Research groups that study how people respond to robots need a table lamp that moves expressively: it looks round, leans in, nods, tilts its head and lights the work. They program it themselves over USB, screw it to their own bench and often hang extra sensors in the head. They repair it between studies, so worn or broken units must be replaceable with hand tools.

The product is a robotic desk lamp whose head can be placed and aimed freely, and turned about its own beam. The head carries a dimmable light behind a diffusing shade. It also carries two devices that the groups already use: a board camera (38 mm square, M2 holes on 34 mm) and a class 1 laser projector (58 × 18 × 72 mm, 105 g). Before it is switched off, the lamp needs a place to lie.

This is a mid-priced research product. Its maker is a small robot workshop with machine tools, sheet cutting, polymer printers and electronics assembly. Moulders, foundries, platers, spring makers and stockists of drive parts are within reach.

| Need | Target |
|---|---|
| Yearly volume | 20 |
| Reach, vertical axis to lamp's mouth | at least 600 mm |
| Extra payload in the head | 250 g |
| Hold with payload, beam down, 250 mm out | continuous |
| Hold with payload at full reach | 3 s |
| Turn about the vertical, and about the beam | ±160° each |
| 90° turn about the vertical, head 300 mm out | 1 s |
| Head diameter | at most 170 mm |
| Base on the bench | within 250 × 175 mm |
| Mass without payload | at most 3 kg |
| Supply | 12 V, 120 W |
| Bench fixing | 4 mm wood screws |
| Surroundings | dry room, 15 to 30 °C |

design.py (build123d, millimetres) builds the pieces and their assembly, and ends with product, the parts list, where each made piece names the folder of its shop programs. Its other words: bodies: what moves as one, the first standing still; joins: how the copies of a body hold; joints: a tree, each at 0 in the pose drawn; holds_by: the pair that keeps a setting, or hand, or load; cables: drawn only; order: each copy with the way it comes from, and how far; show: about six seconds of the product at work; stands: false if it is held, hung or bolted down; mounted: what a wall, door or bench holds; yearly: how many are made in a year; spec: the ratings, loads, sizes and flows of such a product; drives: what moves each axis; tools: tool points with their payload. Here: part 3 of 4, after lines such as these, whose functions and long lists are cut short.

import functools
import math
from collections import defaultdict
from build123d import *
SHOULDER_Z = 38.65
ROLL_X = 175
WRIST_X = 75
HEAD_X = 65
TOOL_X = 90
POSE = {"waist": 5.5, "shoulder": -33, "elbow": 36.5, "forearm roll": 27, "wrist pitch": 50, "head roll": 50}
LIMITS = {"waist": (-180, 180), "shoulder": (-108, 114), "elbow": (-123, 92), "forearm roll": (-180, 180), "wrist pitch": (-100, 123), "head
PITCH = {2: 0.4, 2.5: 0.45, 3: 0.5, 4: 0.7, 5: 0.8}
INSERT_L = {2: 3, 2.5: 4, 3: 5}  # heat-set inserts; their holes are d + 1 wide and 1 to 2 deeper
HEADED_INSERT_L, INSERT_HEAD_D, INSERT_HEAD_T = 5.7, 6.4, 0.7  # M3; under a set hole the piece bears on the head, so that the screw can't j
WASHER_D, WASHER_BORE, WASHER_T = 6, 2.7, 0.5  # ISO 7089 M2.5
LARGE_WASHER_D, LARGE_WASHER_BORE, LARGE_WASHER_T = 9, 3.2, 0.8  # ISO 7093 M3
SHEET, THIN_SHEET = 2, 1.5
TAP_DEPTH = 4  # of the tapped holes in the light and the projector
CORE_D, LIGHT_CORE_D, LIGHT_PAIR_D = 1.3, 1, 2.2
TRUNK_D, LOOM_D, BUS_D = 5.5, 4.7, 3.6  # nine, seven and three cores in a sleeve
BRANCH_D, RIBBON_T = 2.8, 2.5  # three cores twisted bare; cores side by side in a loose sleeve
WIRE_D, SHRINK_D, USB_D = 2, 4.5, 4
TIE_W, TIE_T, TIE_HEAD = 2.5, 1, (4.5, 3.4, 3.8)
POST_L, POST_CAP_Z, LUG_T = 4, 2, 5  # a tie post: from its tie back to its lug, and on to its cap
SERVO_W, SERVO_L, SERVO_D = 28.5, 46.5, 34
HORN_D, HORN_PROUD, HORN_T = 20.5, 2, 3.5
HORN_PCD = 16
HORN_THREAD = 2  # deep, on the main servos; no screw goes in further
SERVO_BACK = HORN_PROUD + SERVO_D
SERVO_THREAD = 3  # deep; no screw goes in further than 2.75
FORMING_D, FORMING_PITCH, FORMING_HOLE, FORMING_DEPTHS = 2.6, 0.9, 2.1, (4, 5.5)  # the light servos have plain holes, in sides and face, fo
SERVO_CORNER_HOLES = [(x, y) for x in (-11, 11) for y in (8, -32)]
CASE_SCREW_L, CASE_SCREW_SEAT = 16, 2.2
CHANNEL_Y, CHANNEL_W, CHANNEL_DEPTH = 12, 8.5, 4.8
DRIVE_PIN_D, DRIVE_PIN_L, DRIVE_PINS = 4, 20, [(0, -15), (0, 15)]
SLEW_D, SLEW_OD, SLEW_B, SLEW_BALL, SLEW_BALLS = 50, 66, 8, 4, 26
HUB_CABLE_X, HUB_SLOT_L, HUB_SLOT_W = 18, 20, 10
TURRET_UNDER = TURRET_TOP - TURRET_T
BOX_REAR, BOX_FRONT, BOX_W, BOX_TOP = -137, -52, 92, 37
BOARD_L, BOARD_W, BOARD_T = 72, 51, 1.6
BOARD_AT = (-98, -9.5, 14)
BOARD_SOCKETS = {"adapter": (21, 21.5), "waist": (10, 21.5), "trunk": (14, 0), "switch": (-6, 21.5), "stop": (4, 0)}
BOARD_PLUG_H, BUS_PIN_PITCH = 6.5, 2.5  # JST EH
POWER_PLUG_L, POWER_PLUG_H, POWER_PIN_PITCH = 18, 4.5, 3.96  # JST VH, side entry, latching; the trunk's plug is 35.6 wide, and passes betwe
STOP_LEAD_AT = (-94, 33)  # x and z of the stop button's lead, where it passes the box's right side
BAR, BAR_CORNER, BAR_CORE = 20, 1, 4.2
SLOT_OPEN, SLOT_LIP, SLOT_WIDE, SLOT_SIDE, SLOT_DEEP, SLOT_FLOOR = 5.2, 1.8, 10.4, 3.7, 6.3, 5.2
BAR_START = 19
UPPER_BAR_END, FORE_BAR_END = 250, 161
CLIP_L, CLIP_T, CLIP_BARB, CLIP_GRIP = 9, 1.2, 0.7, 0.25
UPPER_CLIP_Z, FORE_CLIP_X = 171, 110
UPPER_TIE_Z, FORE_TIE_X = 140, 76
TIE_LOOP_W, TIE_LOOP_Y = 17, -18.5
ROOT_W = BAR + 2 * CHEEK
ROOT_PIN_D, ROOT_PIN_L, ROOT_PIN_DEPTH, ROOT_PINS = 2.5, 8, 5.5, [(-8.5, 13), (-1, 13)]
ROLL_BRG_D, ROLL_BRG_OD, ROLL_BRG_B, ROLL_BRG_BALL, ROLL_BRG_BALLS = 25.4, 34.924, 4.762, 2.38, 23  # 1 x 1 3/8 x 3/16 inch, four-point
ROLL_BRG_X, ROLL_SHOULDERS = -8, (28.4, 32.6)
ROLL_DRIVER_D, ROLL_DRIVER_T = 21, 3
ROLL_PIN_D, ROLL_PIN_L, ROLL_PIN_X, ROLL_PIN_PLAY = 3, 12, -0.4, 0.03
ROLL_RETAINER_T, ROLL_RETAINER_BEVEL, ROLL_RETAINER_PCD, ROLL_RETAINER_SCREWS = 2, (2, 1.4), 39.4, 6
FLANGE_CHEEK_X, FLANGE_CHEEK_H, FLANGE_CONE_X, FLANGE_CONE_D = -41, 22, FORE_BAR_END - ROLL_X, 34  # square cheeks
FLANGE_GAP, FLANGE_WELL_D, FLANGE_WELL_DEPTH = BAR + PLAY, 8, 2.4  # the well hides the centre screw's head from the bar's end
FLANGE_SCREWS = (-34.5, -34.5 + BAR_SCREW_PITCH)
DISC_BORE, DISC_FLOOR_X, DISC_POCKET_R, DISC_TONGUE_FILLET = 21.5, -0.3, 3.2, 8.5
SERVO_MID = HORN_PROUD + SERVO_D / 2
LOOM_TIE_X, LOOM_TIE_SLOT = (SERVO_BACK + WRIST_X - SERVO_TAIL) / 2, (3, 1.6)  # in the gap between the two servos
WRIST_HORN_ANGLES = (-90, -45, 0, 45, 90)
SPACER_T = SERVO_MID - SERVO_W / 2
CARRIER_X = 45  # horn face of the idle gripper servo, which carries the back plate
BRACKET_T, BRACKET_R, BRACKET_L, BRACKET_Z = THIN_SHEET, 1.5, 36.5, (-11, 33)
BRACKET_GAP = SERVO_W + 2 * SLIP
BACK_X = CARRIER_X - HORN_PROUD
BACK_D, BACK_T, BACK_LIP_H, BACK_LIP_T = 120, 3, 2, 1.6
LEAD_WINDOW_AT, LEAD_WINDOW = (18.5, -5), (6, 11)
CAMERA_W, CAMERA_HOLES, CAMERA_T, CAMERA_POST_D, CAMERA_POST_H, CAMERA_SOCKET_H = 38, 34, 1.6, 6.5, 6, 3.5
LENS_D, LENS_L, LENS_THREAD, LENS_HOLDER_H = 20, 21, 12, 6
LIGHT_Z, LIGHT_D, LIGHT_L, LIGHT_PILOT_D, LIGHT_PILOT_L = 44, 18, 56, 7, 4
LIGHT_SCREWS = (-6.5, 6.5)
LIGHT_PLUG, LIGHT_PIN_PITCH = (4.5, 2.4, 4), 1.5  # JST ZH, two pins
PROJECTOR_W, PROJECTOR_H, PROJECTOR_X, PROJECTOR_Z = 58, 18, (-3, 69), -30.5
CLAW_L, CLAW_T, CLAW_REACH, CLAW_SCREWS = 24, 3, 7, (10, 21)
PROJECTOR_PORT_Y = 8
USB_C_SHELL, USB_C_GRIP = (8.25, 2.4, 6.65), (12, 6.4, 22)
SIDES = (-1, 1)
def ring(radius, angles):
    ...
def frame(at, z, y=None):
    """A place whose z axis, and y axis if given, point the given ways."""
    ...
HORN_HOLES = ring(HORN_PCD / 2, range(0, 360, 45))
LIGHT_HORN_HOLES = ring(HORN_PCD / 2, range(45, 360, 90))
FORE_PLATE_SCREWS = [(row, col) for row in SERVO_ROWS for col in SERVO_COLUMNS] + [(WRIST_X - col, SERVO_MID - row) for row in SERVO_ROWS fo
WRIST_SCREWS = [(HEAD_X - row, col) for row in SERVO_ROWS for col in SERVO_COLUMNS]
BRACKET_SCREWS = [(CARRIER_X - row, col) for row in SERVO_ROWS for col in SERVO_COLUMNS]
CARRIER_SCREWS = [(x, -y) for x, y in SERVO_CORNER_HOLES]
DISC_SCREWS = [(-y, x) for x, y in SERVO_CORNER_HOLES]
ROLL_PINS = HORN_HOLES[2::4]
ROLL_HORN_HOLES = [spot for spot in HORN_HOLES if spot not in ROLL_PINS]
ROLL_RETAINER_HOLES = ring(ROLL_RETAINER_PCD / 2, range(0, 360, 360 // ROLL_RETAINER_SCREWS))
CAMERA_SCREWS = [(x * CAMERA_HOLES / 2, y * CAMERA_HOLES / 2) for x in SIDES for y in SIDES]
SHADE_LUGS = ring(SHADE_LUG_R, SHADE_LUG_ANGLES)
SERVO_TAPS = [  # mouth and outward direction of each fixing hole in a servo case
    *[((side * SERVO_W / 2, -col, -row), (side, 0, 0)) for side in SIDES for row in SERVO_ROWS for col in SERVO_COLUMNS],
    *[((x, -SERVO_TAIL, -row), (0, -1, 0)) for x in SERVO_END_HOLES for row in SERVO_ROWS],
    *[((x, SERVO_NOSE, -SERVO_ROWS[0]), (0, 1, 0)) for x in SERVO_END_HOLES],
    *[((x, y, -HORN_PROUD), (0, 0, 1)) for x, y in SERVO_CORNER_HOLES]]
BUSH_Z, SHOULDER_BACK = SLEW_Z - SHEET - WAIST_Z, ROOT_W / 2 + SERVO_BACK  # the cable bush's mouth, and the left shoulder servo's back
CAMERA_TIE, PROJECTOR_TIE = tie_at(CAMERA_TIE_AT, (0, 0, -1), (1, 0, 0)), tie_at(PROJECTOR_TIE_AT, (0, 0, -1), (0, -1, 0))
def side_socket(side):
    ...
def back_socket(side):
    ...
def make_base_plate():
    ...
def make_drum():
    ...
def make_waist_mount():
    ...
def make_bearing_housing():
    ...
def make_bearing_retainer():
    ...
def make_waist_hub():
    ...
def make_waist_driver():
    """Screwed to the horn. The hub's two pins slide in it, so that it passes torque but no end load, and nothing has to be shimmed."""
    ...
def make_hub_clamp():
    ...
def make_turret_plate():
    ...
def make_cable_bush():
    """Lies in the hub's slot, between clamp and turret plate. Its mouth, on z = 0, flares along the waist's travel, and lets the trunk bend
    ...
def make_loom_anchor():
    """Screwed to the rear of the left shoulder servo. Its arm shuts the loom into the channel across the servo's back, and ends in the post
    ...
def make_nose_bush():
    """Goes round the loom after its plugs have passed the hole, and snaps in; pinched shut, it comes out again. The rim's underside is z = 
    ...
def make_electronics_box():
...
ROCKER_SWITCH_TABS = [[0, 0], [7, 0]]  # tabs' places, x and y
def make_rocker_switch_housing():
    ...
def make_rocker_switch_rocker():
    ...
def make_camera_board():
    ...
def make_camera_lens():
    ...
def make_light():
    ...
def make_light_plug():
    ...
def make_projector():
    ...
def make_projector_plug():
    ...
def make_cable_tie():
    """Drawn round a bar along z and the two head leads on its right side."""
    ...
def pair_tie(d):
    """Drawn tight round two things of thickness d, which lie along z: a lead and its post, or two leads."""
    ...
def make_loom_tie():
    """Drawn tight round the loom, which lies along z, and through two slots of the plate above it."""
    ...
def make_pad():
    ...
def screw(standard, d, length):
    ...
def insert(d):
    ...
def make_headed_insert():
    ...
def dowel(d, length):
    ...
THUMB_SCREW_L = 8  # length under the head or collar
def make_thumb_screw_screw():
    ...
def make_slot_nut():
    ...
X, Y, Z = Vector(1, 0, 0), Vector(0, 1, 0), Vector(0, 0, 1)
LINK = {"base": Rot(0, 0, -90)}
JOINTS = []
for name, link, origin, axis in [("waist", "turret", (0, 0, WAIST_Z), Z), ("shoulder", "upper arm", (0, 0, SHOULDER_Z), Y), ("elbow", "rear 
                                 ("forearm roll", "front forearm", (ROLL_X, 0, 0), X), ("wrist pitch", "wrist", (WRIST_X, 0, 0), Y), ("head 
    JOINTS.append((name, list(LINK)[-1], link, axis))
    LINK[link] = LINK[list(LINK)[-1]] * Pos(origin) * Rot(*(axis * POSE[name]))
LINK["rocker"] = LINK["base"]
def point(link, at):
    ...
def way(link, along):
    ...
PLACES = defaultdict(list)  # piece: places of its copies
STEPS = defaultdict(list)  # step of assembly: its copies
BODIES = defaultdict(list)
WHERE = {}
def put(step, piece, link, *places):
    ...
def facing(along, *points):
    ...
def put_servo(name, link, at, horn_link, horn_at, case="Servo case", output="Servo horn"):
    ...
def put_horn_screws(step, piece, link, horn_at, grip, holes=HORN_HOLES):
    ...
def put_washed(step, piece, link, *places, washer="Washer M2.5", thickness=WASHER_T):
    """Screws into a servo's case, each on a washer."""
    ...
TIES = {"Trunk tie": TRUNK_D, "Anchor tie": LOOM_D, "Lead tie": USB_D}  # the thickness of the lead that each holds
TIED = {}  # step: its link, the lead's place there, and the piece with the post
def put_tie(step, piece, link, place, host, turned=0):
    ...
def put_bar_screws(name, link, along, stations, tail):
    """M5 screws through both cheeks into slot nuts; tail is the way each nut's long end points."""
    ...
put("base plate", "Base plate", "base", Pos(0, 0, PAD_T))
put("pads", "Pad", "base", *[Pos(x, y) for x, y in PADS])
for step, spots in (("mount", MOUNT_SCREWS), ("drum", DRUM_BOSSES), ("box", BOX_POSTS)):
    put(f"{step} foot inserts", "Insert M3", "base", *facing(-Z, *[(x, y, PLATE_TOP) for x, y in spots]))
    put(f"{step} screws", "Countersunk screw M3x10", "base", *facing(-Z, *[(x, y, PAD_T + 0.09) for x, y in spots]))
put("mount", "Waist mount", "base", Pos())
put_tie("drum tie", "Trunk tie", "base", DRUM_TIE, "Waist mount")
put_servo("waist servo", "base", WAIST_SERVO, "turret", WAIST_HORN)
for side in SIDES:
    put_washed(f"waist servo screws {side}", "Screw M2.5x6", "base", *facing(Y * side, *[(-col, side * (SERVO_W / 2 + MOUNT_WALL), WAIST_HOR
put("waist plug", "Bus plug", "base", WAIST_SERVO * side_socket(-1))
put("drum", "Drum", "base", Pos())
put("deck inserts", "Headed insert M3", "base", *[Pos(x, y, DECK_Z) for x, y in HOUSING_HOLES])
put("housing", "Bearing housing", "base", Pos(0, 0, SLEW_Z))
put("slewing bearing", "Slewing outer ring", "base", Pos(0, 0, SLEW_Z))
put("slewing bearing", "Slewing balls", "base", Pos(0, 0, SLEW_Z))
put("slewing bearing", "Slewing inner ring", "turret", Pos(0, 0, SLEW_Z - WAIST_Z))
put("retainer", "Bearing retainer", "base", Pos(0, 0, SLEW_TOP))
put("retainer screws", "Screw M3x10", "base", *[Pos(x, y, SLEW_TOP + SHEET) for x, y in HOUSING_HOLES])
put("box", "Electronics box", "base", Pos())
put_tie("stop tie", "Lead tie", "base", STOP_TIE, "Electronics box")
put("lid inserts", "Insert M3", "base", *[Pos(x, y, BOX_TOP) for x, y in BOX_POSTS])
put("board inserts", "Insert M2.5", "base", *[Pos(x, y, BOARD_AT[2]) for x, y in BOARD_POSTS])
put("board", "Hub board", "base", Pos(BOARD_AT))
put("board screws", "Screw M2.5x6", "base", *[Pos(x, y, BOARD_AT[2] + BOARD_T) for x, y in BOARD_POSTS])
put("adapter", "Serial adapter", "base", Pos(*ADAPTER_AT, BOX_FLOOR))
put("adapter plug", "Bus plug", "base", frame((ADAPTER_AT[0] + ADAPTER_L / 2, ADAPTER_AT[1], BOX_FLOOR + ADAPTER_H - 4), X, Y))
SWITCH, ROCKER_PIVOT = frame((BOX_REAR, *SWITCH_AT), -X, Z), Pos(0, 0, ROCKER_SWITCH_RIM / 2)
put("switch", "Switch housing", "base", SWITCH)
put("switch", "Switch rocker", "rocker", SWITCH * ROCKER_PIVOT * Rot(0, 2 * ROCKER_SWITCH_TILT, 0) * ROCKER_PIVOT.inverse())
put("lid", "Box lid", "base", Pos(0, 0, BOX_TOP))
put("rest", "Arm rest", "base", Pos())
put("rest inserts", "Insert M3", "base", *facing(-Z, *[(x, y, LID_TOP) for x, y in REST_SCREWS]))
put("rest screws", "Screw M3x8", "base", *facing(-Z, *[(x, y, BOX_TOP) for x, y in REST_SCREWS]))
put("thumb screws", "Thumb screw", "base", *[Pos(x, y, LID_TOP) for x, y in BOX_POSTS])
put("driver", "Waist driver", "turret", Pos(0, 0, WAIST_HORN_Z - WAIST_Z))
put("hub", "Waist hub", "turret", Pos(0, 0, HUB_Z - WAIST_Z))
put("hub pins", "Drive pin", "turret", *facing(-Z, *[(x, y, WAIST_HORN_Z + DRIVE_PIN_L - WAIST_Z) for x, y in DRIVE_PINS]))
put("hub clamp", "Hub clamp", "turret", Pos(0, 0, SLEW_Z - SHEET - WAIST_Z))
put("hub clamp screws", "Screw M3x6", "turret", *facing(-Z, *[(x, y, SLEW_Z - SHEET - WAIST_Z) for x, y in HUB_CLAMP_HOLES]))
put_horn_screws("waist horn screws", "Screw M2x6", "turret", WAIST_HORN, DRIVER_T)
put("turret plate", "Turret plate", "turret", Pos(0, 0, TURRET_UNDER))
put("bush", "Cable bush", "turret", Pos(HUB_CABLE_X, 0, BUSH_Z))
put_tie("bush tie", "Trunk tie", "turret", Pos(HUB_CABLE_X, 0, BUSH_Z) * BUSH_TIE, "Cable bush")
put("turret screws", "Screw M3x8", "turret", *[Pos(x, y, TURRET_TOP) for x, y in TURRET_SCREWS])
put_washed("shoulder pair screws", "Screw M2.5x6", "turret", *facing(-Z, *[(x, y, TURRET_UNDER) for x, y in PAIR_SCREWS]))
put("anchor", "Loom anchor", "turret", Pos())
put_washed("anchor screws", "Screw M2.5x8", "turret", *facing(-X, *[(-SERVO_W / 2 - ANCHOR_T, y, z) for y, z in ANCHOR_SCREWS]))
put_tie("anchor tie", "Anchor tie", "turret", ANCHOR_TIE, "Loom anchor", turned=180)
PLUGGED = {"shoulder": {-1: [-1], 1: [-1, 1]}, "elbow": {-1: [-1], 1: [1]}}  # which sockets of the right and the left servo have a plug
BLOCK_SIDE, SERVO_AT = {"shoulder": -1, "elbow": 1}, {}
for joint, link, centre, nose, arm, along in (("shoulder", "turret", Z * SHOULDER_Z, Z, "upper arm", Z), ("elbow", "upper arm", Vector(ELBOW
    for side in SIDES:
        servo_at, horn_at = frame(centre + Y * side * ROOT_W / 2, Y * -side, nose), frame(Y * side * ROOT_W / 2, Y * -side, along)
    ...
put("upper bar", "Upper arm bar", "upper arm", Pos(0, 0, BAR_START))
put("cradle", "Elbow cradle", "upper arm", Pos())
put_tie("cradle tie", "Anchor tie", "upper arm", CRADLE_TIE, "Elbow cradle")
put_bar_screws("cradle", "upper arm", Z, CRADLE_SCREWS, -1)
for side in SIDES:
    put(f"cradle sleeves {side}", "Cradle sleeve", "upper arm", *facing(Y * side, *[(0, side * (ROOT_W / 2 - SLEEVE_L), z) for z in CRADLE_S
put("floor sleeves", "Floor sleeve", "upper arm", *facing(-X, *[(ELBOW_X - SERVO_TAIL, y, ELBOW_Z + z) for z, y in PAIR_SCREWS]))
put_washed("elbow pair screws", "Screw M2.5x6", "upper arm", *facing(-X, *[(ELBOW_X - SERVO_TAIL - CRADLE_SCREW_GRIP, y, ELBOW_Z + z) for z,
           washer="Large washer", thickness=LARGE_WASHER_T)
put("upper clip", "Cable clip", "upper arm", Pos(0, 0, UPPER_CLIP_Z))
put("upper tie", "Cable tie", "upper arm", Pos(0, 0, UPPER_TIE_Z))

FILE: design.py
# Rear forearm
put("fore bar", "Forearm bar", "rear forearm", frame((BAR_START, 0, 0), X, Y))
FLANGE = frame((ROLL_X, 0, 0), X, -Y)
put("flange", "Roll flange", "rear forearm", FLANGE)
put("roll hub", "Roll hub", "rear forearm", FLANGE)
put("roll pins", "Roll dowel", "rear forearm", *[FLANGE * frame((x, y, ROLL_PIN_X), -Z) for x, y in ROLL_PINS])
put("centre screw", "Screw M4x8", "rear forearm", FLANGE * frame((0, 0, FLANGE_CONE_X + FLANGE_WELL_DEPTH), -Z))
put_bar_screws("flange", "rear forearm", X, [ROLL_X + s for s in FLANGE_SCREWS], -1)
put("fore clip", "Cable clip", "rear forearm", frame((FORE_CLIP_X, 0, 0), -X, Y))
put("fore tie", "Cable tie", "rear forearm", frame((FORE_TIE_X, 0, 0), -X, Y))
put("roll bearing", "Roll inner ring", "rear forearm", frame((ROLL_X + ROLL_BRG_X, 0, 0), X))

# Front forearm
ROLL_SERVO, ROLL_HORN = frame((0, 0, 0), -X, -Y), frame((ROLL_X, 0, 0), -X, -Y)
WRIST_SERVO, WRIST_HORN, WRIST_IDLER = frame((WRIST_X, SERVO_MID, 0), Y, X), frame((0, SERVO_MID, 0), Y, X), frame((0, -SERVO_MID, 0), -Y, X)
put("roll bearing", "Roll outer ring", "front forearm", frame((ROLL_BRG_X, 0, 0), X))
put("roll bearing", "Roll balls", "front forearm", frame((ROLL_BRG_X, 0, 0), X))
put_servo("roll servo", "front forearm", ROLL_SERVO, "rear forearm", ROLL_HORN)
put("roll driver", "Roll driver", "rear forearm", ROLL_HORN)
put_horn_screws("roll horn screws", "Screw M2x5", "rear forearm", ROLL_HORN, ROLL_DRIVER_T, ROLL_HORN_HOLES)
put("disc", "Roll disc", "front forearm", frame((0, 0, 0), X, Z))
put("disc screws", "Screw M2.5x5", "front forearm", *facing(-X, *[(DISC_FLOOR_X, y, z) for y, z in DISC_SCREWS]))
put("roll retainer", "Roll retainer", "front forearm", frame((0, 0, 0), X, Z))
put("roll retainer screws", "Countersunk screw M2x6", "front forearm", *facing(-X, *[(ROLL_BRG_X - ROLL_RETAINER_T + 0.05, y, z) for y, z in ROLL_RETAINER_HOLES]))
put_servo("wrist servo", "front forearm", WRIST_SERVO, "wrist", WRIST_HORN, case="Wrist servo case")
put("wrist servo", "Wrist idler", "wrist", WRIST_IDLER)
for side in SIDES:
    put(f"fore plate {side}", "Forearm plate", "front forearm", Pos(0, 0, side * (SERVO_W + THIN_SHEET) / 2 - THIN_SHEET / 2))
    put(f"fore plate screws {side}", "Screw M2.5x4", "front forearm", *facing(Z * side, *[(x, y, side * (SERVO_W / 2 + THIN_SHEET)) for x, y in FORE_PLATE_SCREWS]))
put("roll plug", "Bus plug", "front forearm", ROLL_SERVO * side_socket(1))
put("wrist plug", "Bus plug", "front forearm", WRIST_SERVO * side_socket(1))
LOOM_TIE = frame((LOOM_TIE_X, 0, -(SERVO_W + LOOM_D) / 2 - THIN_SHEET), X, Z)
put("loom tie", "Loom tie", "front forearm", LOOM_TIE)
PAIR_TIE = frame((104, 41, -22), (0, 1, 2), (4, -2, 1))  # it hangs on the two head leads, not on this link
put("pair tie", "Lead tie", "front forearm", PAIR_TIE)

# Wrist
HEAD_SERVO, HEAD_HORN = frame((HEAD_X, 0, 0), X, -Z), frame((0, 0, 0), X, -Z)
put_servo("head servo", "wrist", HEAD_SERVO, "head", HEAD_HORN, "Head servo case", "Light servo horn")
put("head servo plugs", "Bus plug", "wrist", *[HEAD_SERVO * back_socket(side) for side in SIDES])
for side in SIDES:
    put(f"spacer {side}", "Wrist spacer", "wrist", frame((0, side * (SERVO_W + SPACER_T) / 2 + SPACER_T / 2, 0), -Y, Z))
    put(f"cheek {side}", "Horn cheek" if side == 1 else "Wrist cheek", "wrist", frame((0, side * (SERVO_MID + SHEET / 2) + SHEET / 2, 0), -Y, Z))
    put(f"cheek screws {side}", "Forming screw 2.6x10", "wrist", *facing(Y * side, *[(x, side * (SERVO_MID + SHEET), z) for x, z in WRIST_SCREWS]))
    put(f"wrist horn screws {side}", "Screw M2x4", "wrist", *facing(Y * side, *[(x, side * (SERVO_MID + SHEET), z) for x, z in ring(HORN_PCD / 2, WRIST_HORN_ANGLES)]))

# Head
BACK = frame((BACK_X, 0, 0), X, Z)
CARRIER = frame((CARRIER_X, 0, 0), X, -Z)
put("bracket", "Head bracket", "head", frame((0, 0, 0), X, Z))
put_horn_screws("head horn screws", "Screw M2x4", "head", HEAD_HORN, BRACKET_T, LIGHT_HORN_HOLES)
put("gripper servo", "Gripper servo", "head", CARRIER)
for side in SIDES:
    put(f"bracket screws {side}", "Forming screw 2.6x5", "head", *facing(Y * side, *[(x, side * (BRACKET_GAP / 2 + BRACKET_T), z) for x, z in BRACKET_SCREWS]))
put("gripper plug", "Bus plug", "head", CARRIER * back_socket(1))
put("back plate", "Back plate", "head", BACK)
put_washed("back plate screws", "Forming screw 2.6x8", "head", *[BACK * Pos(x, y, BACK_T) for x, y in CARRIER_SCREWS])
put("camera inserts", "Insert M2", "head", *[BACK * Pos(x, y, BACK_T + CAMERA_POST_H) for x, y in CAMERA_SCREWS])
put("camera", "Camera board", "head", BACK * Pos(0, 0, BACK_T + CAMERA_POST_H))
put("lens", "Camera lens", "head", BACK * Pos(0, 0, BACK_T + CAMERA_POST_H + CAMERA_T + LENS_HOLDER_H))
put("camera screws", "Screw M2x5", "head", *[BACK * Pos(x, y, BACK_T + CAMERA_POST_H + CAMERA_T) for x, y in CAMERA_SCREWS])
put("light", "Light", "head", BACK * Pos(0, LIGHT_Z, BACK_T))
put("light screws", "Screw M2x6", "head", *[BACK * frame((x, LIGHT_Z, 0), -Z) for x in LIGHT_SCREWS])
put("light plug", "Light plug", "head", BACK * frame((0, LIGHT_Z, BACK_T - LIGHT_PILOT_L), -Z, Y))
put("projector", "Projector", "head", BACK * Pos(0, PROJECTOR_Z, 0))
put("projector screws", "Screw M3x6", "head", *[BACK * frame((PROJECTOR_W / 2 + CLAW_T, PROJECTOR_Z, z), X) for z in CLAW_SCREWS])
put_tie("camera tie", "Lead tie", "head", BACK * CAMERA_TIE, "Back plate")
put_tie("projector tie", "Lead tie", "head", BACK * PROJECTOR_TIE, "Back plate")
put("projector plug", "Projector plug", "head", BACK * Pos(PROJECTOR_PORT_Y, PROJECTOR_Z, PROJECTOR_X[0]))
put("shade", "Shade", "head", BACK * Pos(0, 0, BACK_T))
put("shade inserts", "Insert M2.5", "head", *[BACK * frame((x, y, BACK_T), -Z) for x, y in SHADE_LUGS])
put("shade screws", "Screw M2.5x6", "head", *[BACK * frame((x, y, 0), -Z) for x, y in SHADE_LUGS])


def copies(piece, shape):
    return [place * shape for place in PLACES[piece]]


if __name__ == "__main__":
    slew, roll = (SLEW_D, SLEW_OD, SLEW_B, SLEW_BALL), (ROLL_BRG_D, ROLL_BRG_OD, ROLL_BRG_B, ROLL_BRG_BALL)
    assembly = Compound(children=[
        *copies("Base plate", make_base_plate()),  # Base plate
        *copies("Pad", make_pad()),  # Pad
        *copies("Drum", make_drum()),  # Drum
        *copies("Waist mount", make_waist_mount()),  # Waist mount
        *copies("Bearing housing", make_bearing_housing()),  # Bearing housing
        *copies("Bearing retainer", make_bearing_retainer()),  # Bearing retainer
        *copies("Slewing outer ring", bearing_ring(*slew, outer=True)),  # Slewing outer ring
        *copies("Slewing inner ring", bearing_ring(*slew, outer=False)),  # Slewing inner ring
        *copies("Slewing balls", bearing_balls(*slew, SLEW_BALLS)),  # Slewing balls
        *copies("Waist hub", make_waist_hub()),  # Waist hub
        *copies("Waist driver", make_waist_driver()),  # Waist driver
        *copies("Hub clamp", make_hub_clamp()),  # Hub clamp
        *copies("Turret plate", make_turret_plate()),  # Turret plate
        *copies("Cable bush", make_cable_bush()),  # Cable bush
        *copies("Loom anchor", make_loom_anchor()),  # Loom anchor
        *copies("Electronics box", make_electronics_box()),  # Electronics box
        *copies("Box lid", make_box_lid()),  # Box lid
        *copies("Arm rest", make_arm_rest()),  # Arm rest
        *copies("Hub board", make_hub_board()),  # Hub board
        *copies("Serial adapter", make_serial_adapter()),  # Serial adapter
        *copies("Switch housing", make_rocker_switch_housing()),  # Switch housing
        *copies("Switch rocker", make_rocker_switch_rocker()),  # Switch rocker
        *copies("Servo case", make_servo_case()),  # Servo case
        *copies("Wrist servo case", make_wrist_servo_case()),  # Wrist servo case
        *copies("Servo horn", make_servo_horn()),  # Servo horn
        *copies("Wrist idler", make_wrist_idler()),  # Wrist idler
        *copies("Head servo case", make_head_servo_case()),  # Head servo case
        *copies("Gripper servo", make_gripper_servo()),  # Gripper servo
        *copies("Light servo horn", make_light_servo_horn()),  # Light servo horn
        *copies("Bus plug", make_bus_plug()),  # Bus plug
        *copies("Root block", make_root_block()),  # Root block
        *copies("Root cheek", make_root_cheek()),  # Root cheek
        *copies("Nose bush", make_nose_bush()),  # Nose bush
        *copies("Upper arm bar", make_upper_arm_bar()),  # Upper arm bar
        *copies("Elbow cradle", make_elbow_cradle()),  # Elbow cradle
        *copies("Cradle sleeve", make_cradle_sleeve()),  # Cradle sleeve
        *copies("Floor sleeve", make_floor_sleeve()),  # Floor sleeve
        *copies("Forearm bar", make_forearm_bar()),  # Forearm bar
        *copies("Cable clip", make_cable_clip()),  # Cable clip
        *copies("Cable tie", make_cable_tie()),  # Cable tie
        *copies("Trunk tie", pair_tie(TRUNK_D)),  # Trunk tie
        *copies("Anchor tie", pair_tie(LOOM_D)),  # Anchor tie
        *copies("Lead tie", pair_tie(USB_D)),  # Lead tie
        *copies("Loom tie", make_loom_tie()),  # Loom tie
        *copies("Roll flange", make_roll_flange()),  # Roll flange
        *copies("Roll hub", make_roll_hub()),  # Roll hub
        *copies("Roll driver", make_roll_driver()),  # Roll driver
        *copies("Roll disc", make_roll_disc()),  # Roll disc
        *copies("Roll retainer", make_roll_retainer()),  # Roll retainer
        *copies("Roll outer ring", bearing_ring(*roll, outer=True)),  # Roll outer ring
        *copies("Roll inner ring", bearing_ring(*roll, outer=False)),  # Roll inner ring
        *copies("Roll balls", bearing_balls(*roll, ROLL_BRG_BALLS)),  # Roll balls
        *copies("Forearm plate", make_forearm_plate()),  # Forearm plate
        *copies("Wrist cheek", make_wrist_cheek()),  # Wrist cheek
        *copies("Horn cheek", make_horn_cheek()),  # Horn cheek
        *copies("Wrist spacer", make_wrist_spacer()),  # Wrist spacer
        *copies("Head bracket", make_head_bracket()),  # Head bracket
        *copies("Back plate", make_back_plate()),  # Back plate
        *copies("Shade", make_shade()),  # Shade
        *copies("Camera board", make_camera_board()),  # Camera board
        *copies("Camera lens", make_camera_lens()),  # Camera lens
        *copies("Light", make_light()),  # Light
        *copies("Light plug", make_light_plug()),  # Light plug
        *copies("Projector", make_projector()),  # Projector
        *copies("Projector plug", make_projector_plug()),  # Projector plug
        *copies("Thumb screw", make_thumb_screw_screw()),  # Thumb screw
        *copies("Washer M2.5", tube(WASHER_D, WASHER_BORE, WASHER_T)),  # Washer M2.5
        *copies("Large washer", tube(LARGE_WASHER_D, LARGE_WASHER_BORE, LARGE_WASHER_T)),  # Large washer
        *copies("Drive pin", dowel(DRIVE_PIN_D, DRIVE_PIN_L)),  # Drive pin
        *copies("Root pin", dowel(ROOT_PIN_D, ROOT_PIN_L)),  # Root pin
        *copies("Roll dowel", dowel(ROLL_PIN_D, ROLL_PIN_L)),  # Roll dowel
        *copies("Slot nut", make_slot_nut()),  # Slot nut
        *copies("Insert M2", insert(2)),  # Insert M2
        *copies("Insert M2.5", insert(2.5)),  # Insert M2.5
        *copies("Insert M3", insert(3)),  # Insert M3
        *copies("Headed insert M3", make_headed_insert()),  # Headed insert M3
        *copies("Case screw", screw("ISO7045", 2.5, CASE_SCREW_L)),  # Case screw
        *copies("Screw M2x4", screw("ISO4762", 2, 4)),  # Screw M2x4
        *copies("Screw M2x5", screw("ISO4762", 2, 5)),  # Screw M2x5
        *copies("Screw M2x6", screw("ISO4762", 2, 6)),  # Screw M2x6
        *copies("Screw M2.5x4", screw("ISO4762", 2.5, 4)),  # Screw M2.5x4
        *copies("Screw M2.5x5", screw("ISO7380", 2.5, 5)),  # Screw M2.5x5
        *copies("Screw M2.5x6", screw("ISO4762", 2.5, 6)),  # Screw M2.5x6
        *copies("Screw M2.5x8", screw("ISO4762", 2.5, 8)),  # Screw M2.5x8
        *copies("Forming screw 2.6x5", screw("ISO7045", FORMING_D, 5)),  # Forming screw 2.6x5
        *copies("Forming screw 2.6x8", screw("ISO7045", FORMING_D, 8)),  # Forming screw 2.6x8
        *copies("Forming screw 2.6x10", screw("ISO7045", FORMING_D, 10)),  # Forming screw 2.6x10
        *copies("Screw M3x6", screw("ISO7380", 3, 6)),  # Screw M3x6
        *copies("Screw M3x8", screw("ISO7380", 3, 8)),  # Screw M3x8
        *copies("Screw M3x10", screw("ISO7380", 3, 10)),  # Screw M3x10
        *copies("Screw M4x8", screw("ISO7380", 4, 8)),  # Screw M4x8
        *copies("Screw M5x8", screw("ISO7380", 5, 8)),  # Screw M5x8
        *copies("Countersunk screw M2x6", screw("ISO10642", 2, 6)),  # Countersunk screw M2x6
        *copies("Countersunk screw M3x10", screw("ISO10642", 3, 10)),  # Countersunk screw M3x10
    ])


# ================================================================ Product
def made(piece, material, finish, **more):
    return {piece: {"folder": piece.lower().replace(" ", "_"), "material": material, "finish": finish, **more}}


def bought(name, material, finish, grams, **more):
    return {"bought": name, "material": material, "finish": finish, "grams": grams, **more}


def tapped(d, at, outward, depth, male=False, pitch=None):
    return {"male": male, "d": d, "pitch": pitch or PITCH[d], "from": list(at), "to": list(Vector(at) - Vector(outward) * depth)}


MAIN_SERVO = "bus servo actuator XM430-W350, 12 V 2.3 A, 4.1 N m, coreless motor, 353.5:1 spur gears, 12-bit absolute encoder, driver board"
LIGHT_SERVO = "bus servo actuator XL430-W250, 12 V 1.4 A, 1.5 N m, 258.5:1 spur gears, 12-bit absolute encoder, driver board"
SLEW_BEARING = "thin section bearing 50 x 66 x 8, four-point, 5 kN"
ROLL_BEARING = "thin section bearing KAA10XL0, 25.4 x 34.924 x 4.762, four-point, 1.6 kN"
ROCKER_SWITCH = "rectangular rocker switch 21 x 15, cut-out 19.2 x 13, 1-pole, 10 A"
CASE_THREADS = [tapped(2.5, at, outward, SERVO_THREAD) for at, outward in SERVO_TAPS]
BACK_THREADS = [tapped(2.5, (x, y, CASE_SCREW_SEAT - SERVO_BACK), -Z, CASE_SCREW_L + 1) for x, y in SERVO_CORNER_HOLES]
HORN_THREADS, LIGHT_HORN_THREADS = ([tapped(2, (x, y, 0), Z, depth) for x, y in holes] for holes, depth in ((HORN_HOLES, HORN_THREAD), (LIGHT_HORN_HOLES, HORN_T)))
BLACK, ANODISED, PRINTED = "#1d1d1f plastic", "#1d1d1f anodised aluminium", "PA12"

PIECES = {
    **made("Base plate", "ABS", BLACK),
    **made("Drum", PRINTED, BLACK),
    **made("Waist mount", PRINTED, BLACK),
    **made("Bearing housing", "aluminium 6061-T6", "aluminium"),
    **made("Bearing retainer", "aluminium 5052-H32", ANODISED),
    **made("Waist hub", "aluminium 6061-T6", "aluminium"),
    **made("Waist driver", "aluminium 5052-H32", "aluminium"),
    **made("Hub clamp", "aluminium 5052-H32", ANODISED),
    **made("Turret plate", "aluminium 5052-H32", ANODISED),
    **made("Cable bush", PRINTED, BLACK),
    **made("Loom anchor", PRINTED, BLACK),
    **made("Electronics box", PRINTED, BLACK),
    **made("Box lid", "ABS", BLACK),
    **made("Arm rest", PRINTED, BLACK),
    **made("Hub board", "FR4", "green"),
    **made("Root block", "aluminium 6061-T6", ANODISED),
    **made("Root cheek", "aluminium 5052-H32", ANODISED),
    **made("Nose bush", PRINTED, BLACK),
    **made("Upper arm bar", "aluminium 6063-T6", ANODISED),
    **made("Elbow cradle", PRINTED, BLACK),
    **made("Cradle sleeve", "brass C360", "brass"),
    **made("Floor sleeve", "brass C360", "brass"),
    **made("Forearm bar", "aluminium 6063-T6", ANODISED),
    **made("Cable clip", PRINTED, BLACK, flexible=True),
    **made("Roll flange", "aluminium 6061-T6", ANODISED),
    **made("Roll hub", "aluminium 6061-T6", "aluminium"),
    **made("Roll driver", "aluminium 5052-H32", "aluminium"),
    **made("Roll disc", "aluminium 6061-T6", ANODISED),
    **made("Roll retainer", "aluminium 6061-T6", ANODISED),
    **made("Forearm plate", "aluminium 5052-H32", ANODISED),
    **made("Wrist cheek", "aluminium 5052-H32", ANODISED),
    **made("Horn cheek", "aluminium 5052-H32", ANODISED),
    **made("Wrist spacer", "aluminium 5052-H32", ANODISED),
    **made("Head bracket", "aluminium 5052-H32", ANODISED),
    **made("Back plate", PRINTED, BLACK),
    **made("Shade", "PETG", "#cfc1af frosted translucent plastic"),
    "Servo case": bought(MAIN_SERVO, "aluminium", BLACK, 75, threads=CASE_THREADS + BACK_THREADS),
    "Wrist servo case": bought(MAIN_SERVO, "aluminium", BLACK, 75, threads=CASE_THREADS + BACK_THREADS),
    "Servo horn": bought(MAIN_SERVO, "aluminium", ANODISED, 4, threads=HORN_THREADS),
    "Wrist idler": bought(MAIN_SERVO, "aluminium", "aluminium", 4, threads=HORN_THREADS),
    "Head servo case": bought(LIGHT_SERVO, "pbt", "#28292c plastic", 55),
    "Gripper servo": bought("bus servo actuator XL430-W250, 12 V 1.4 A, with driver board, without horn", "pbt", "#28292c plastic", 55),
    "Light servo horn": bought(LIGHT_SERVO, "pbt", BLACK, 2, threads=LIGHT_HORN_THREADS),
    "Slewing outer ring": bought(SLEW_BEARING, "bearing steel", "ground steel", 29.2),
    "Slewing inner ring": bought(SLEW_BEARING, "bearing steel", "ground steel", 25.4),
    "Slewing balls": bought(SLEW_BEARING, "steel balls in a brass cage", "brass", 7.8),
    "Roll outer ring": bought(ROLL_BEARING, "bearing steel", "ground steel", 5.4),
    "Roll inner ring": bought(ROLL_BEARING, "bearing steel", "ground steel", 4.6),
    "Roll balls": bought(ROLL_BEARING, "steel balls in a steel cage", "ground steel", 1.5),
    "Serial adapter": bought("USB serial adapter U2D2, half-duplex TTL, 5 V", "abs", "dark grey plastic", 9),
    "Switch housing": bought(ROCKER_SWITCH, "pa66", BLACK, 3),
    "Switch rocker": bought(ROCKER_SWITCH, "pa66", BLACK, 1),
    "Bus plug": bought("JST EH plug, 3 pins, keyed, 3 A, crimped on its lead", "pa66", "grey plastic", 0.3),
    "Camera board": bought("USB board camera 38 x 38 with S-mount, 5 V 1 W", "FR4", "#33301f plastic", 8,
                           threads=[tapped(LENS_THREAD, (0, 0, CAMERA_T + LENS_HOLDER_H), Z, LENS_HOLDER_H, pitch=0.5)]),
    "Camera lens": bought("S-mount lens M12 x 0.5, 3.6 mm", "aluminium and glass", "#c9c4bc plastic", 9, inside="black plastic",
                          threads=[tapped(LENS_THREAD, (0, 0, 0), Z, LENS_HOLDER_H - 2, True, 0.5)]),
    "Light": bought("LED spot lamp 12 V 2 W, two-pole, PWM dimmable, 18 x 56", "aluminium", "aluminium", 22, threads=[tapped(2, (x, 0, 0), -Z, TAP_DEPTH) for x in LIGHT_SCREWS]),
    "Light plug": bought("JST ZH plug, 2 pins, keyed, 1 A, crimped on its lead", "pa66", "white plastic", 0.05),
    "Projector": bought("laser pico projector 5 V 3 W, class 1, USB-C video and power", "aluminium", "#28292c plastic", 105,
                        threads=[tapped(3, (PROJECTOR_W / 2, 0, z), X, TAP_DEPTH) for z in CLAW_SCREWS]),
    "Projector plug": bought("USB-C plug of the video and power lead, grip 12 x 6.4 x 22, 3 A", "pvc", BLACK, 3.3),
    "Pad": bought("self-adhesive rubber washer 10 x 5 x 1", "rubber", "black rubber", 0.1),
    "Cable tie": bought("cable tie 2.5 x 160, nylon, 80 N", "pa66", BLACK, 0.45, flexible=True),
    **{tie: bought("cable tie 2.5 x 100, nylon, 80 N", "pa66", BLACK, 0.15, flexible=True) for tie in (*TIES, "Loom tie")},
    "Thumb screw": bought("knurled thumb screw M3 x 8, with collar, head 10 x 8.5", "stainless steel 303", "blackened steel", 4.1, threads=[tapped(3, (0, 0, 0), Z, THUMB_SCREW_L, True)]),
    "Washer M2.5": {"bought": "ISO7089 M2.5", "finish": "blackened steel"},
    "Large washer": bought("large or penny washer ISO7093 M3, 9 x 0.8, zinc steel", "mild steel", "blackened steel", 0.35),
    "Drive pin": {"bought": f"ISO2338 {DRIVE_PIN_D}x{DRIVE_PIN_L}"},

    "Root pin": {"bought": f"ISO2338 {ROOT_PIN_D}x{ROOT_PIN_L}"},
    "Roll dowel": {"bought": f"ISO2338 {ROLL_PIN_D}x{ROLL_PIN_L}"},
    "Slot nut": bought("T-slot nut for profile, slot 5, M5, drop-in with ball, steel", "mild steel", "zinc steel", 2.2, threads=[tapped(5, (0, 0, 0.8), Z, 4.5)]),
    "Case screw": {"bought": f"ISO7045 M2.5x{CASE_SCREW_L}", "finish": "stainless steel"},  # the servos come with these fitted
    **{f"Insert M{d}": {"bought": f"INSERT M{d}x{length}"} for d, length in INSERT_L.items()},
    "Headed insert M3": bought("headed heat-set insert M3 x 5.7, head 6.4 x 0.7, knurled brass", "brass", "brass", 0.4, threads=[tapped(3, (0, 0, 0), Z, HEADED_INSERT_L)]),
    **{f"Screw M{size}": {"bought": f"ISO4762 M{size}", "finish": "blackened steel"} for size in ("2x4", "2x5", "2x6", "2.5x4", "2.5x6", "2.5x8")},
    **{f"Screw M{size}": {"bought": f"ISO7380 M{size}", "finish": "blackened steel"} for size in ("2.5x5", "3x6", "3x8", "3x10", "4x8", "5x8")},
    **{f"Countersunk screw M{size}": {"bought": f"ISO10642 M{size}", "finish": "blackened steel"} for size in ("2x6", "3x10")},
    **{f"Forming screw {FORMING_D}x{length}": bought(f"thread-forming screw for plastics M{FORMING_D} x {length}, pan head, blunt", "steel", "blackened steel", grams,
                                                     threads=[tapped(FORMING_D, (0, 0, 0), Z, length, True, -FORMING_PITCH)]) for length, grams in ((5, 0.3), (8, 0.4), (10, 0.45))},
}


def screws(tag, travel=20, only=None):
    """Screws, inserts and plugs come in along their own axis."""
    chosen = STEPS[tag] if only is None else [STEPS[tag][only]]
    place = WHERE[chosen[0]]
    return {"put": chosen, "from": [round(v, 5) for v in (place * Pos(Z)).position - place.position], "travel": travel}


def fit(tag, link=None, along=None, travel=0):
    """A step's copies, or the group "@name", coming from a direction of that link."""
    return {"put": [tag] if tag.startswith("@") else STEPS[tag], **({"from": way(link, along), "travel": travel} if link else {})}


def tied(*tags):
    return [{**fit(tag), "in_place": "tied"} for tag in tags]


def group(name, *steps):
    return {"group": name, "steps": list(steps)}


def washed(tag, travel=20):
    return [screws(step, travel) for step in (f"washers of {tag}", tag) if step in STEPS]


def both(tag, travel=20):
    return [step for side in SIDES for step in washed(f"{tag} {side}", travel)]


def servo_pair(joint, link):
    """Block and cheek are each screwed to their horn, and then close on the block's two dowels."""
    block = BLOCK_SIDE[joint]
    halves = [group(f"{joint} half {side}", fit(f"{joint} servo {side}"), screws(f"{joint} servo {side} case screws"),
                    *[screws(f"{joint} plug {side}", 10, k) for k in range(len(PLUGGED[joint][side]))],
                    fit(f"@{joint} block" if side == block else f"{joint} root {side}", link, Y * -side, 10), screws(f"{joint} horn screws {side}", 30)) for side in SIDES]
    return [group(f"{joint} block", fit(f"{joint} root {block}"), screws(f"{joint} pins", 10)), *halves,
            group(f"{joint} pair", fit(f"@{joint} half -1"), fit(f"@{joint} half 1", link, Y, 25), screws(f"{joint} bush", 10))]


def bar_with_nuts(name, link, along, near, far):
    return group(name, fit(name), fit(f"{near} nuts", link, -along, 50), fit(f"{far} nuts", link, along, 50))


ORDER = [
    fit("base plate"), fit("pads", "base", -Z, 10),
    group("waist servo", fit("waist servo"), screws("waist servo case screws")),
    group("waist drive", fit("mount"), screws("mount foot inserts"), fit("@waist servo", "base", Z, 40), *both("waist servo screws"), screws("waist plug"),
          fit("driver", "base", Z, 10), screws("waist horn screws")),
    fit("@waist drive", "base", Z, 20), screws("mount screws"),
    *tied("drum tie"),
    group("drum", fit("drum"), screws("drum foot inserts"), screws("deck inserts")),
    fit("@drum", "base", Z, 60), screws("drum screws"),
    group("box", fit("box"), screws("box foot inserts"), screws("lid inserts"), screws("board inserts", 30), fit("adapter", "base", Z, 40),
          screws("adapter plug", 10), fit("board", "base", Z, 30), screws("board screws", 30), fit("switch", "base", -X, 30)),
    fit("@box", "base", Z, 40), screws("box screws"),
    group("hub", fit("hub"), screws("hub pins")),
    group("slewing unit", fit("housing"), fit("slewing bearing", "base", Z, 20), fit("retainer", "base", Z, 20), fit("@hub", "base", Z, 30),
          fit("hub clamp", "base", -Z, 20), screws("hub clamp screws"), fit("bush", "base", Z, 25), *tied("bush tie")),
    # The drive pins centre the slewing unit on the horn, the deck's peg clocks it, and the retainer's screws come last.
    fit("@slewing unit", "base", Z, 40), screws("retainer screws"),
    # The bar sets the distance of each pair of servos; their tail screws come last. At each start the second servo's zero is set to the first one's.
    *servo_pair("shoulder", "turret"),
    bar_with_nuts("upper bar", "upper arm", Z, "shoulder root", "cradle"),
    group("turret", fit("@shoulder pair"), fit("@upper bar", "upper arm", Z, 60), *both("shoulder root screws"), fit("turret plate", "turret", -Z, 20), *washed("shoulder pair screws")),
    fit("@turret", "turret", Z, 20), screws("turret screws"), fit("anchor", "turret", Y, 35), *washed("anchor screws"),
    group("cradle", fit("cradle"), *both("cradle sleeves", 10), screws("floor sleeves", 10)),
    fit("@cradle", "upper arm", Z, 60), *both("cradle screws"),
    *servo_pair("elbow", "upper arm"),
    bar_with_nuts("fore bar", "rear forearm", X, "elbow root", "flange"),
    group("rear forearm", fit("@elbow pair"), fit("@fore bar", "rear forearm", X, 60), *both("elbow root screws")),
    fit("@rear forearm", "upper arm", X, 20), *washed("elbow pair screws"),
    group("wrist servo", fit("wrist servo"), screws("wrist servo case screws")),
    group("roll hub", fit("roll hub"), screws("roll pins", 15), fit("roll bearing", "front forearm", -X, 15)),
    # A setting sleeve between driver and bearing seat centres the disc while its screws are tightened. The retainer then clamps the outer ring, and the centre screw the inner one.
    group("front forearm", fit("roll servo"), screws("roll servo case screws"), fit("roll driver", "front forearm", -X, 10), screws("roll horn screws"),
          fit("disc", "front forearm", -X, 20), screws("disc screws"), fit("@roll hub", "front forearm", -X, 15), fit("roll retainer", "front forearm", -X, 10),
          screws("roll retainer screws"), fit("flange", "front forearm", -X, 15), screws("centre screw", 40),
          fit("fore plate -1", "front forearm", -Z, 15), fit("@wrist servo", "front forearm", Z, 40), fit("fore plate 1", "front forearm", Z, 15),
          *both("fore plate screws"), screws("roll plug"), screws("wrist plug"), *tied("loom tie")),
    fit("@front forearm", "rear forearm", X, 45), *both("flange screws"),
    # The wrist's cheeks come on from the sides, one after the other, so that no closed fork is pushed over horn and idler.
    group("wrist", fit("head servo"), screws("head servo plugs"), fit("spacer 1", "wrist", Y, 10), fit("cheek 1", "wrist", Y, 10), screws("cheek screws 1")),
    {**fit("@wrist"), "path": [way("wrist", Y * 3), way("wrist", X * 30)]}, screws("wrist horn screws 1"),
    fit("spacer -1", "wrist", -Y, 10), fit("cheek -1", "wrist", -Y, 10), screws("wrist horn screws -1"), screws("cheek screws -1"),
    group("gripper servo", fit("gripper servo"), screws("gripper plug")),
    fit("bracket", "head", X, 10), screws("head horn screws", 45), fit("@gripper servo", "head", X, 45), *both("bracket screws"),
    group("back plate", fit("back plate"), screws("camera inserts"), fit("light", "head", X, 20), screws("light screws"), fit("projector", "head", X, 40), screws("projector screws", 10)),
    fit("@back plate", "head", X, 20), *washed("back plate screws"), fit("camera", "head", X, 20), screws("camera screws"), screws("lens"),
    screws("light plug", 10), fit("projector plug", "head", -X, 10),
    group("shade", fit("shade"), screws("shade inserts")),
    fit("@shade", "head", X, 80), screws("shade screws", 10),
    fit("upper clip", "upper arm", -X, 20), fit("fore clip", "rear forearm", -Z, 20),
    *tied("anchor tie", "cradle tie", "camera tie", "projector tie", "pair tie", "fore tie", "upper tie", "stop tie"),
    group("lid", fit("rest"), screws("rest inserts"), fit("lid", "base", -Z, 10), screws("rest screws")),
    fit("@lid", "base", Z, 40), screws("thumb screws"),
]

INSERT_HOSTS = {"mount foot": "Waist mount", "drum foot": "Drum", "deck": "Drum", "box foot": "Electronics box", "lid": "Electronics box", "board": "Electronics box",
                "rest": "Arm rest", "camera": "Back plate", "shade": "Shade"}
PLUG_HOSTS = {"waist plug": "waist servo", "adapter plug": "adapter", "head servo plugs": "head servo", "light plug": "light", "projector plug": "projector",
              **{f"{name} plug": f"{name} servo" for name in ("roll", "wrist", "gripper")},
              **{f"{joint} plug {side}": f"{joint} servo {side}" for joint in PLUGGED for side in SIDES}}
PIN_HOSTS = {"hub pins": "hub", "roll pins": "roll hub", **{f"{joint} pins": f"{joint} root {side}" for joint, side in BLOCK_SIDE.items()},
             **{tag: "cradle" for tag in ("cradle sleeves -1", "cradle sleeves 1", "floor sleeves")}}
JOINS = [
    *[[copy, f"{host}-1", "press"] for tag, host in INSERT_HOSTS.items() for copy in STEPS[f"{tag} inserts"]],  # knurled, and melted in with a hot tip
    *[[copy, STEPS[host][0], "press"] for tag, host in PLUG_HOSTS.items() for copy in STEPS[tag]],  # pushed in by hand and held by their latches
    *[[copy, STEPS[host][0], "press"] for tag, host in PIN_HOSTS.items() for copy in STEPS[tag]],
    *[[copy, "Base plate-1", "glue"] for copy in STEPS["pads"]],
    ["Cable clip-1", "Upper arm bar-1", "clamp"], ["Cable clip-2", "Forearm bar-1", "clamp"],  # sprung jaws, with barbs in the slots
    ["Cable tie-1", "Upper arm bar-1", "tie"], ["Cable tie-2", "Forearm bar-1", "tie"], [*STEPS["loom tie"], *STEPS["fore plate -1"], "tie"],
    *[[*STEPS[tag], f"{host}-1", "tie"] for tag, (_, _, host) in TIED.items()],
    ["Nose bush-1", "Root block-1", "snap"], ["Nose bush-2", "Root block-2", "snap"],
    ["Switch housing-1", "Electronics box-1", "snap"], ["Serial adapter-1", "Electronics box-1", "snap"],
]

# Torque in N m of one servo: lasting, and at stall. The lasting one is an estimate from heat: 1.6 takes 0.9 A and makes 4.2 W, which warms the metal case by about 42 K,
# short of its 80 C cut-out. For long life in steady motion the servo's maker advises a fifth of stall, 0.82 and 0.3. The software holds every joint to 180 degrees a second, and the head's centre to 0.75 m/s.
# It works out the shoulder's load for each pose, and holds for good only those that ask no more than the pair's lasting 3.2: with the shade pointing down in front,
# that is within 370 of the waist axis, or 300 with the payload; leaning far back it is less. Further out (5.0 stretched level, 6.6 with the payload) it allows 5 s, then draws in.
# No joint has a brake, so when any servo reports 70 C the software folds the arm onto its rest, while all still have their torque.
# Shoulder and elbow each have two servos that share the load; one of each pair is named, with the torque of both
MAIN_TORQUE, LIGHT_TORQUE, JOINT_SPEED = (1.6, 4.1), (0.6, 1.5), 180
JOINT_SERVOS = [("waist", "waist servo", 1, MAIN_TORQUE), ("shoulder", "shoulder servo -1", 2, MAIN_TORQUE), ("elbow", "elbow servo -1", 2, MAIN_TORQUE),
                ("forearm roll", "roll servo", 1, MAIN_TORQUE), ("wrist pitch", "wrist servo", 1, MAIN_TORQUE), ("head roll", "head servo", 1, LIGHT_TORQUE)]
DRIVES = [{"joint": joint, "by": STEPS[servo][:2], "rated": count * rated, "peak": count * peak, "speed": JOINT_SPEED, "brake": False} for joint, servo, count, (rated, peak) in JOINT_SERVOS]


def lead(d, finish, *runs):
    """A cable through runs of (link, stop, stop, ...). A stop is a point, or a point and the way that the cable runs there."""
    stops = [(link, *(stop if len(stop) == 2 else (stop, None))) for link, *run in runs for stop in run]
    points = [Vector(point(link, at)) for link, at, _ in stops]
    through = []
    for k, (link, at, along) in enumerate(stops):
        if along is None:
            before, after = points[k] - points[k - 1], points[k + 1] - points[k]
            heading = before * (after.length / before.length) + after * (before.length / after.length)
        else:
            heading = Vector(way(link, along))
        through.append([link, point(link, at), [round(v, 4) for v in heading.normalized()]])
    return {"d": d, "finish": finish, "through": through}


def plug(tag, sense, k=0):
    """The end of a lead at a plug, which it leaves (1) or enters (-1)."""
    copy = STEPS[tag][k]
    link = next(name for name, members in BODIES.items() if copy in members)
    place = LINK[link].inverse() * WHERE[copy]
    return link, (place.position, ((place * Pos(Z)).position - place.position) * sense)


def board_plug(name, sense):
    x, y = BOARD_SOCKETS[name]
    return "base", (Vector(BOARD_AT) + (x, y, BOARD_T + BOARD_PLUG_H), Z * sense)


def switch_wire(tab, pin):
    x, y = BOARD_SOCKETS["switch"]
    tip = (SWITCH * Pos(*tab, -ROCKER_SWITCH_DEPTH - ROCKER_SWITCH_TAB_L)).position
    post = Vector(BOARD_AT) + (x + pin * POWER_PIN_PITCH / 2, y, BOARD_T + POWER_PLUG_H)
    return lead(WIRE_D, "red rubber", ("base", (tip, X), (post - Y * POWER_PLUG_L, Y), (post - Y * POWER_PIN_PITCH, Y)))


def light_core(pin):
    """One of the two white cores, from the end of their sleeve to the light's plug."""
    link, (at, along) = plug("light plug", -1)
    beside = pin * LIGHT_CORE_D / 2
    return lead(LIGHT_CORE_D, WHITE, (link, (LIGHT_SLEEVE_END + Y * beside, LIGHT_SLEEVE_WAY), (30 + beside, 12 + beside, 39), (at + Y * pin * LIGHT_PIN_PITCH / 2, along)))


def at_tie(tag):
    """The stop at which a lead is tied fast to its post."""
    link, place, _ = TIED[tag]
    return link, (place.position, (place * Pos(Z)).position - place.position)


def through_tie(side):
    return (PAIR_TIE * Pos(side * USB_D / 2, 0, 0)).position, (PAIR_TIE * Pos(Z)).position - PAIR_TIE.position


JACKET, WHITE, IN_SLOT = "black rubber", "white rubber", SLOT_DEEP - (BAR + LOOM_D) / 2
TRUNK_START = ("base", (Vector(BOARD_AT) + (*BOARD_SOCKETS["trunk"], BOARD_T + POWER_PLUG_H) + X * POWER_PLUG_L, X))
IN_CHANNEL = ("turret", *[((side * SERVO_W / 2, SHOULDER_BACK - LOOM_D / 2, SHOULDER_Z - CHANNEL_Y), X) for side in SIDES])
LOOM_END = ("front forearm", (LOOM_TIE.position + X * TIE_W / 2, X))
FORK = {  # where a branch leaves its lead, and the way that the lead runs there
    "right shoulder": ("turret", ((HUB_CABLE_X, 0, TURRET_UNDER + POST_CAP_Z), Z)),
    "left shoulder": ("turret", ((-31, 26, 16.5), (-0.3, 0.9, 0.25))),
    "elbow": ("upper arm", ((IN_SLOT, 0, UPPER_BAR_END), Z)),
    "pitch loop": ("wrist", ((9, 2, 27), (0.25, 0.9, -0.4))),
    "roll loop": ("wrist", ((26, 0, -11), (0.6, 0.1, -0.8))),
    "light": ("head", ((9, -13, -13), (-0.7, 0.4, 0.6)))}
BRANCH_TURN = ("front forearm", (44.5, 2, -19), ((47.5, 9, -20), Y))  # out of the folded wrist's way
ELBOW_BRANCH = [(3, 4, 263), (19, 9, 258), (24, 11, 246), (25, 14, 229), (32, 32, 222)]
LIGHT_SLEEVE_END, LIGHT_SLEEVE_WAY = Vector(22, 27, 35), (0.9, -0.35, 0.2)
SHRINK_RUN = [("turret", ((24, -17, 15), (0.65, -0.75, 0.05)), (29, -28, 18), (25, -37, 23)), plug("shoulder plug -1", -1)]
CABLES = [
    *[switch_wire(tab, pin) for tab, pin in zip(ROCKER_SWITCH_TABS, SIDES)],
    # stop button to hub board: from the bench through the notch in the box's side, and tied fast inside
    lead(USB_D, JACKET, ("base", ((-100, -105, USB_D / 2), (0, 1, 0.3)), ((STOP_LEAD_AT[0], -BOX_W / 2, STOP_LEAD_AT[1]), Y)), at_tie("stop tie"), board_plug("stop", -1)),
    # serial adapter to hub board, and hub board to waist servo
    lead(BRANCH_D, JACKET, plug("adapter plug", 1), ("base", (-65, 31, 19), (-57, 28, 26), (-60, 15, 35), (-71, 11, 33)), board_plug("adapter", -1)),
    lead(BRANCH_D, JACKET, board_plug("waist", 1), ("base", (-81, 9, 34), (-51, 8, 24), (-43, 18, 21), (-30, 27, 18), (-18, 25, 17)), plug("waist plug", -1)),
    # the trunk: past the waist servo to its tie on the servo's mount; from there a free loop of 180 rolls round the servo, and rises into the cable bush at any angle of the waist
    lead(TRUNK_D, JACKET, TRUNK_START, ("base", (-50, -13, 21), (-39, -19, 22), (-24, -29, 21), (5, -38, 15)), at_tie("drum tie"),
         ("base", (37, -3, 13), (30, 21, 11), (18, 36, 10), (4, 43.5, 13), (-6, 43, 25), (-5.5, 35, 38), (2, 26.5, 44), (11, 17.5, 46.5), (17, 7, 52.5)),
         ("turret", ((HUB_CABLE_X, 0, -6), Z)), at_tie("bush tie"), ("turret", (16, 1, 10.5), (9, 3.5, 17.5), (-1.5, 6.5, 20), (-14, 9.5, 18), (-24, 15.5, 16)), FORK["left shoulder"]),
    # its branches to the right shoulder servo, with a shrink sleeve at the plug, and to the left one
    lead(BUS_D, JACKET, FORK["right shoulder"], ("turret", (18.5, -2.5, 9.5), (20, -9, 14)), *SHRINK_RUN),
    lead(SHRINK_D, JACKET, *SHRINK_RUN),
    lead(BRANCH_D, JACKET, FORK["left shoulder"], ("turret", (-26.5, 39, 23)), plug("shoulder plug 1", -1, 0)),
    # the data wire passes through that servo, and joins the loom again before the tie
    lead(CORE_D, JACKET, plug("shoulder plug 1", 1, 1), at_tie("anchor tie")),
    # the loom goes on from the trunk: under the anchor's arm to its tie, and in a loop of 135 to the shoulder's root block
    lead(LOOM_D, JACKET, FORK["left shoulder"], ("turret", (-28.5, 40.5, 22.5)), IN_CHANNEL, at_tie("anchor tie"),
         ("turret", (43, 43, 9), (60, 24, 1), (56, 0, 5), (36, -7, 13), (19, -2, 21)),
         # up the rear slot, to the tie on the cradle, and in a loop of 155 to the elbow's root block
         ("upper arm", ((1, 0, -ROOT_W / 2), (-0.2, 0, 1)), (-4, 1, 6), ((IN_SLOT, 0, BAR_START + 5), Z)), FORK["elbow"], ("upper arm", (-4, -5, 262.5), (-3.5, -6.5, 264)), at_tie("cradle tie"),
         ("upper arm", (-2, -36, 287), (-4, -30, 307), (2, -9, 316), (14, 13, 310), (25, 15, 291), (32, 5, 274)),
         # along the lower slot to the clip, which holds it fast; from there to the tie on the front forearm it is 150 long, and a half turn of the roll takes 138
         ("rear forearm", ((-ROOT_W / 2, 0, 1), (1, 0, -0.2)), (9, 0, -7), ((BAR_START + 5, 0, IN_SLOT), X), ((FORE_CLIP_X + CLIP_L / 2, 0, IN_SLOT), X),
          (132, -2, -14), (145, -23, -27), (160, -36, -33), (175, -35, -33)), ("front forearm", (26, -4, -20)), LOOM_END),
    # its branches to the elbow servos, through the cradle's notch and down between the two, and to the roll and wrist servos
    *[lead(BRANCH_D, JACKET, FORK["elbow"], ("upper arm", *[(x, side * y, z) for x, y, z in ELBOW_BRANCH]), plug(f"elbow plug {side}", -1)) for side in SIDES],
    lead(BRANCH_D, JACKET, LOOM_END, BRANCH_TURN, ("front forearm", (42, 18, -24), (33, 17.5, -24.5)), plug("roll plug", -1)),
    lead(BRANCH_D, JACKET, LOOM_END, BRANCH_TURN, ("front forearm", (47, 24, -19), (47, 32, 0), (52, 22, 17), (59, 0, 27)), plug("wrist plug", -1)),
    # its flat end to the head servo: 138 long, and the wrist pitch takes 112
    lead(RIBBON_T, JACKET, LOOM_END, ("front forearm", ((50, 0, -17.1), X), (78, -3, -22), (93, -9, -18)), ("wrist", (25, -15, 10), (13, -14, 25)), FORK["pitch loop"],
         ("wrist", (15, 9, 20)), plug("head servo plugs", -1, 0)),
    # head servo to gripper servo, flat: the loop is 198 long, and a half turn of the head roll takes 155
    lead(RIBBON_T, JACKET, plug("head servo plugs", 1, 1), ("wrist", (22, -4, 4)), FORK["roll loop"], ("wrist", (45, -2, -19)),
         ("head", (-6, -32, 10), (3, -28, 17), (27, -26, 0), (25, -23, -12)), FORK["light"], ("head", (3, -10, 1)), plug("gripper plug", -1)),
    # the light's pair passes the head servo, rides in that loop, and leaves it under the gripper servo
    lead(LIGHT_PAIR_D, JACKET, FORK["pitch loop"], ("wrist", (15, 8, 17), (20, 3, 1)), FORK["roll loop"]),
    lead(LIGHT_PAIR_D, JACKET, FORK["light"], ("head", (5, 11, -4), (7, 3, 22), (3, 13, 34), (LIGHT_SLEEVE_END, LIGHT_SLEEVE_WAY))),
    *[light_core(pin) for pin in SIDES],
    # camera to computer: tied fast at the back plate; both head leads slide in the loose ties on the bars, and draw their slack from the table
    lead(USB_D, JACKET, ("head", ((BACK_X + BACK_T + CAMERA_POST_H - CAMERA_SOCKET_H, *LEAD_WINDOW_AT), -X)), at_tie("camera tie"), ("head", (-1, 19, -12)),
         ("front forearm", through_tie(1), (94, 53, 2), (57, 33, 15), (41, 25, 22), (4, 17, 31)),
         ("rear forearm", (153, -2, 28), (122, -10, 17), ((FORE_TIE_X, TIE_LOOP_Y + 1.55 * USB_D, 2), (-1, 0, -0.7))),
         ("upper arm", (84, -12, 189), (53, -11, 158), ((0, TIE_LOOP_Y + 1.55 * USB_D, UPPER_TIE_Z), (-1, 0, -0.45))),
         ("base", (-122, -36, 177), (-169, -47, 145), (-225, -57, 112), (-288, -69, 70), (-342, -84, 30), ((-385, -86, USB_D / 2), (-1, -0.2, -0.3)))),
    # projector to computer: tied fast to the back plate's arm, close behind its plug
    lead(USB_D, JACKET, ("head", ((BACK_X + PROJECTOR_X[0] - USB_C_GRIP[2], PROJECTOR_PORT_Y, PROJECTOR_Z), -X)), at_tie("projector tie"),
         ("front forearm", through_tie(-1), (109, 43, 1), (65, 24, 17), (47, 21, 23), (14, 14, 31)),
         ("rear forearm", (152, -10, 24), (129, -14, 14), ((FORE_TIE_X, TIE_LOOP_Y + USB_D / 2, 2), (-1, 0, -0.7))),
         ("upper arm", (73, -17, 179), (68, -16, 170), ((0, TIE_LOOP_Y + USB_D / 2, UPPER_TIE_Z), (-1, 0, -0.45))),
         ("base", (-124, -42, 174), (-177, -54, 148), (-225, -63, 109), (-283, -73, 71), (-344, -87, 39), ((-385, -91, USB_D / 2), (-1, -0.2, -0.3)))),
]

product = {
    "name": "Expressive robot lamp",
    "yearly": 20,
    "pieces": PIECES,
    "bodies": dict(BODIES),
    "joins": JOINS,
    "joints": [
        *[{"name": name, "type": "hinge", "on": on, "moves": link, "at": point(link, (0, 0, 0)), "axis": way(link, axis), "range": [limit - POSE[name] for limit in LIMITS[name]]}
          for name, on, link, axis in JOINTS],
        {"name": "switch", "type": "hinge", "on": "base", "moves": "rocker", "at": point("base", (SWITCH * ROCKER_PIVOT).position), "axis": way("base", Z), "range": [-2 * ROCKER_SWITCH_TILT, 0],
         "holds_by": STEPS["switch"]}],
    "drives": DRIVES,
    "tools": [{"on": "Back plate-1", "at": point("head", (TOOL_X, 0, 0)), "payload_kg": 0.25}],
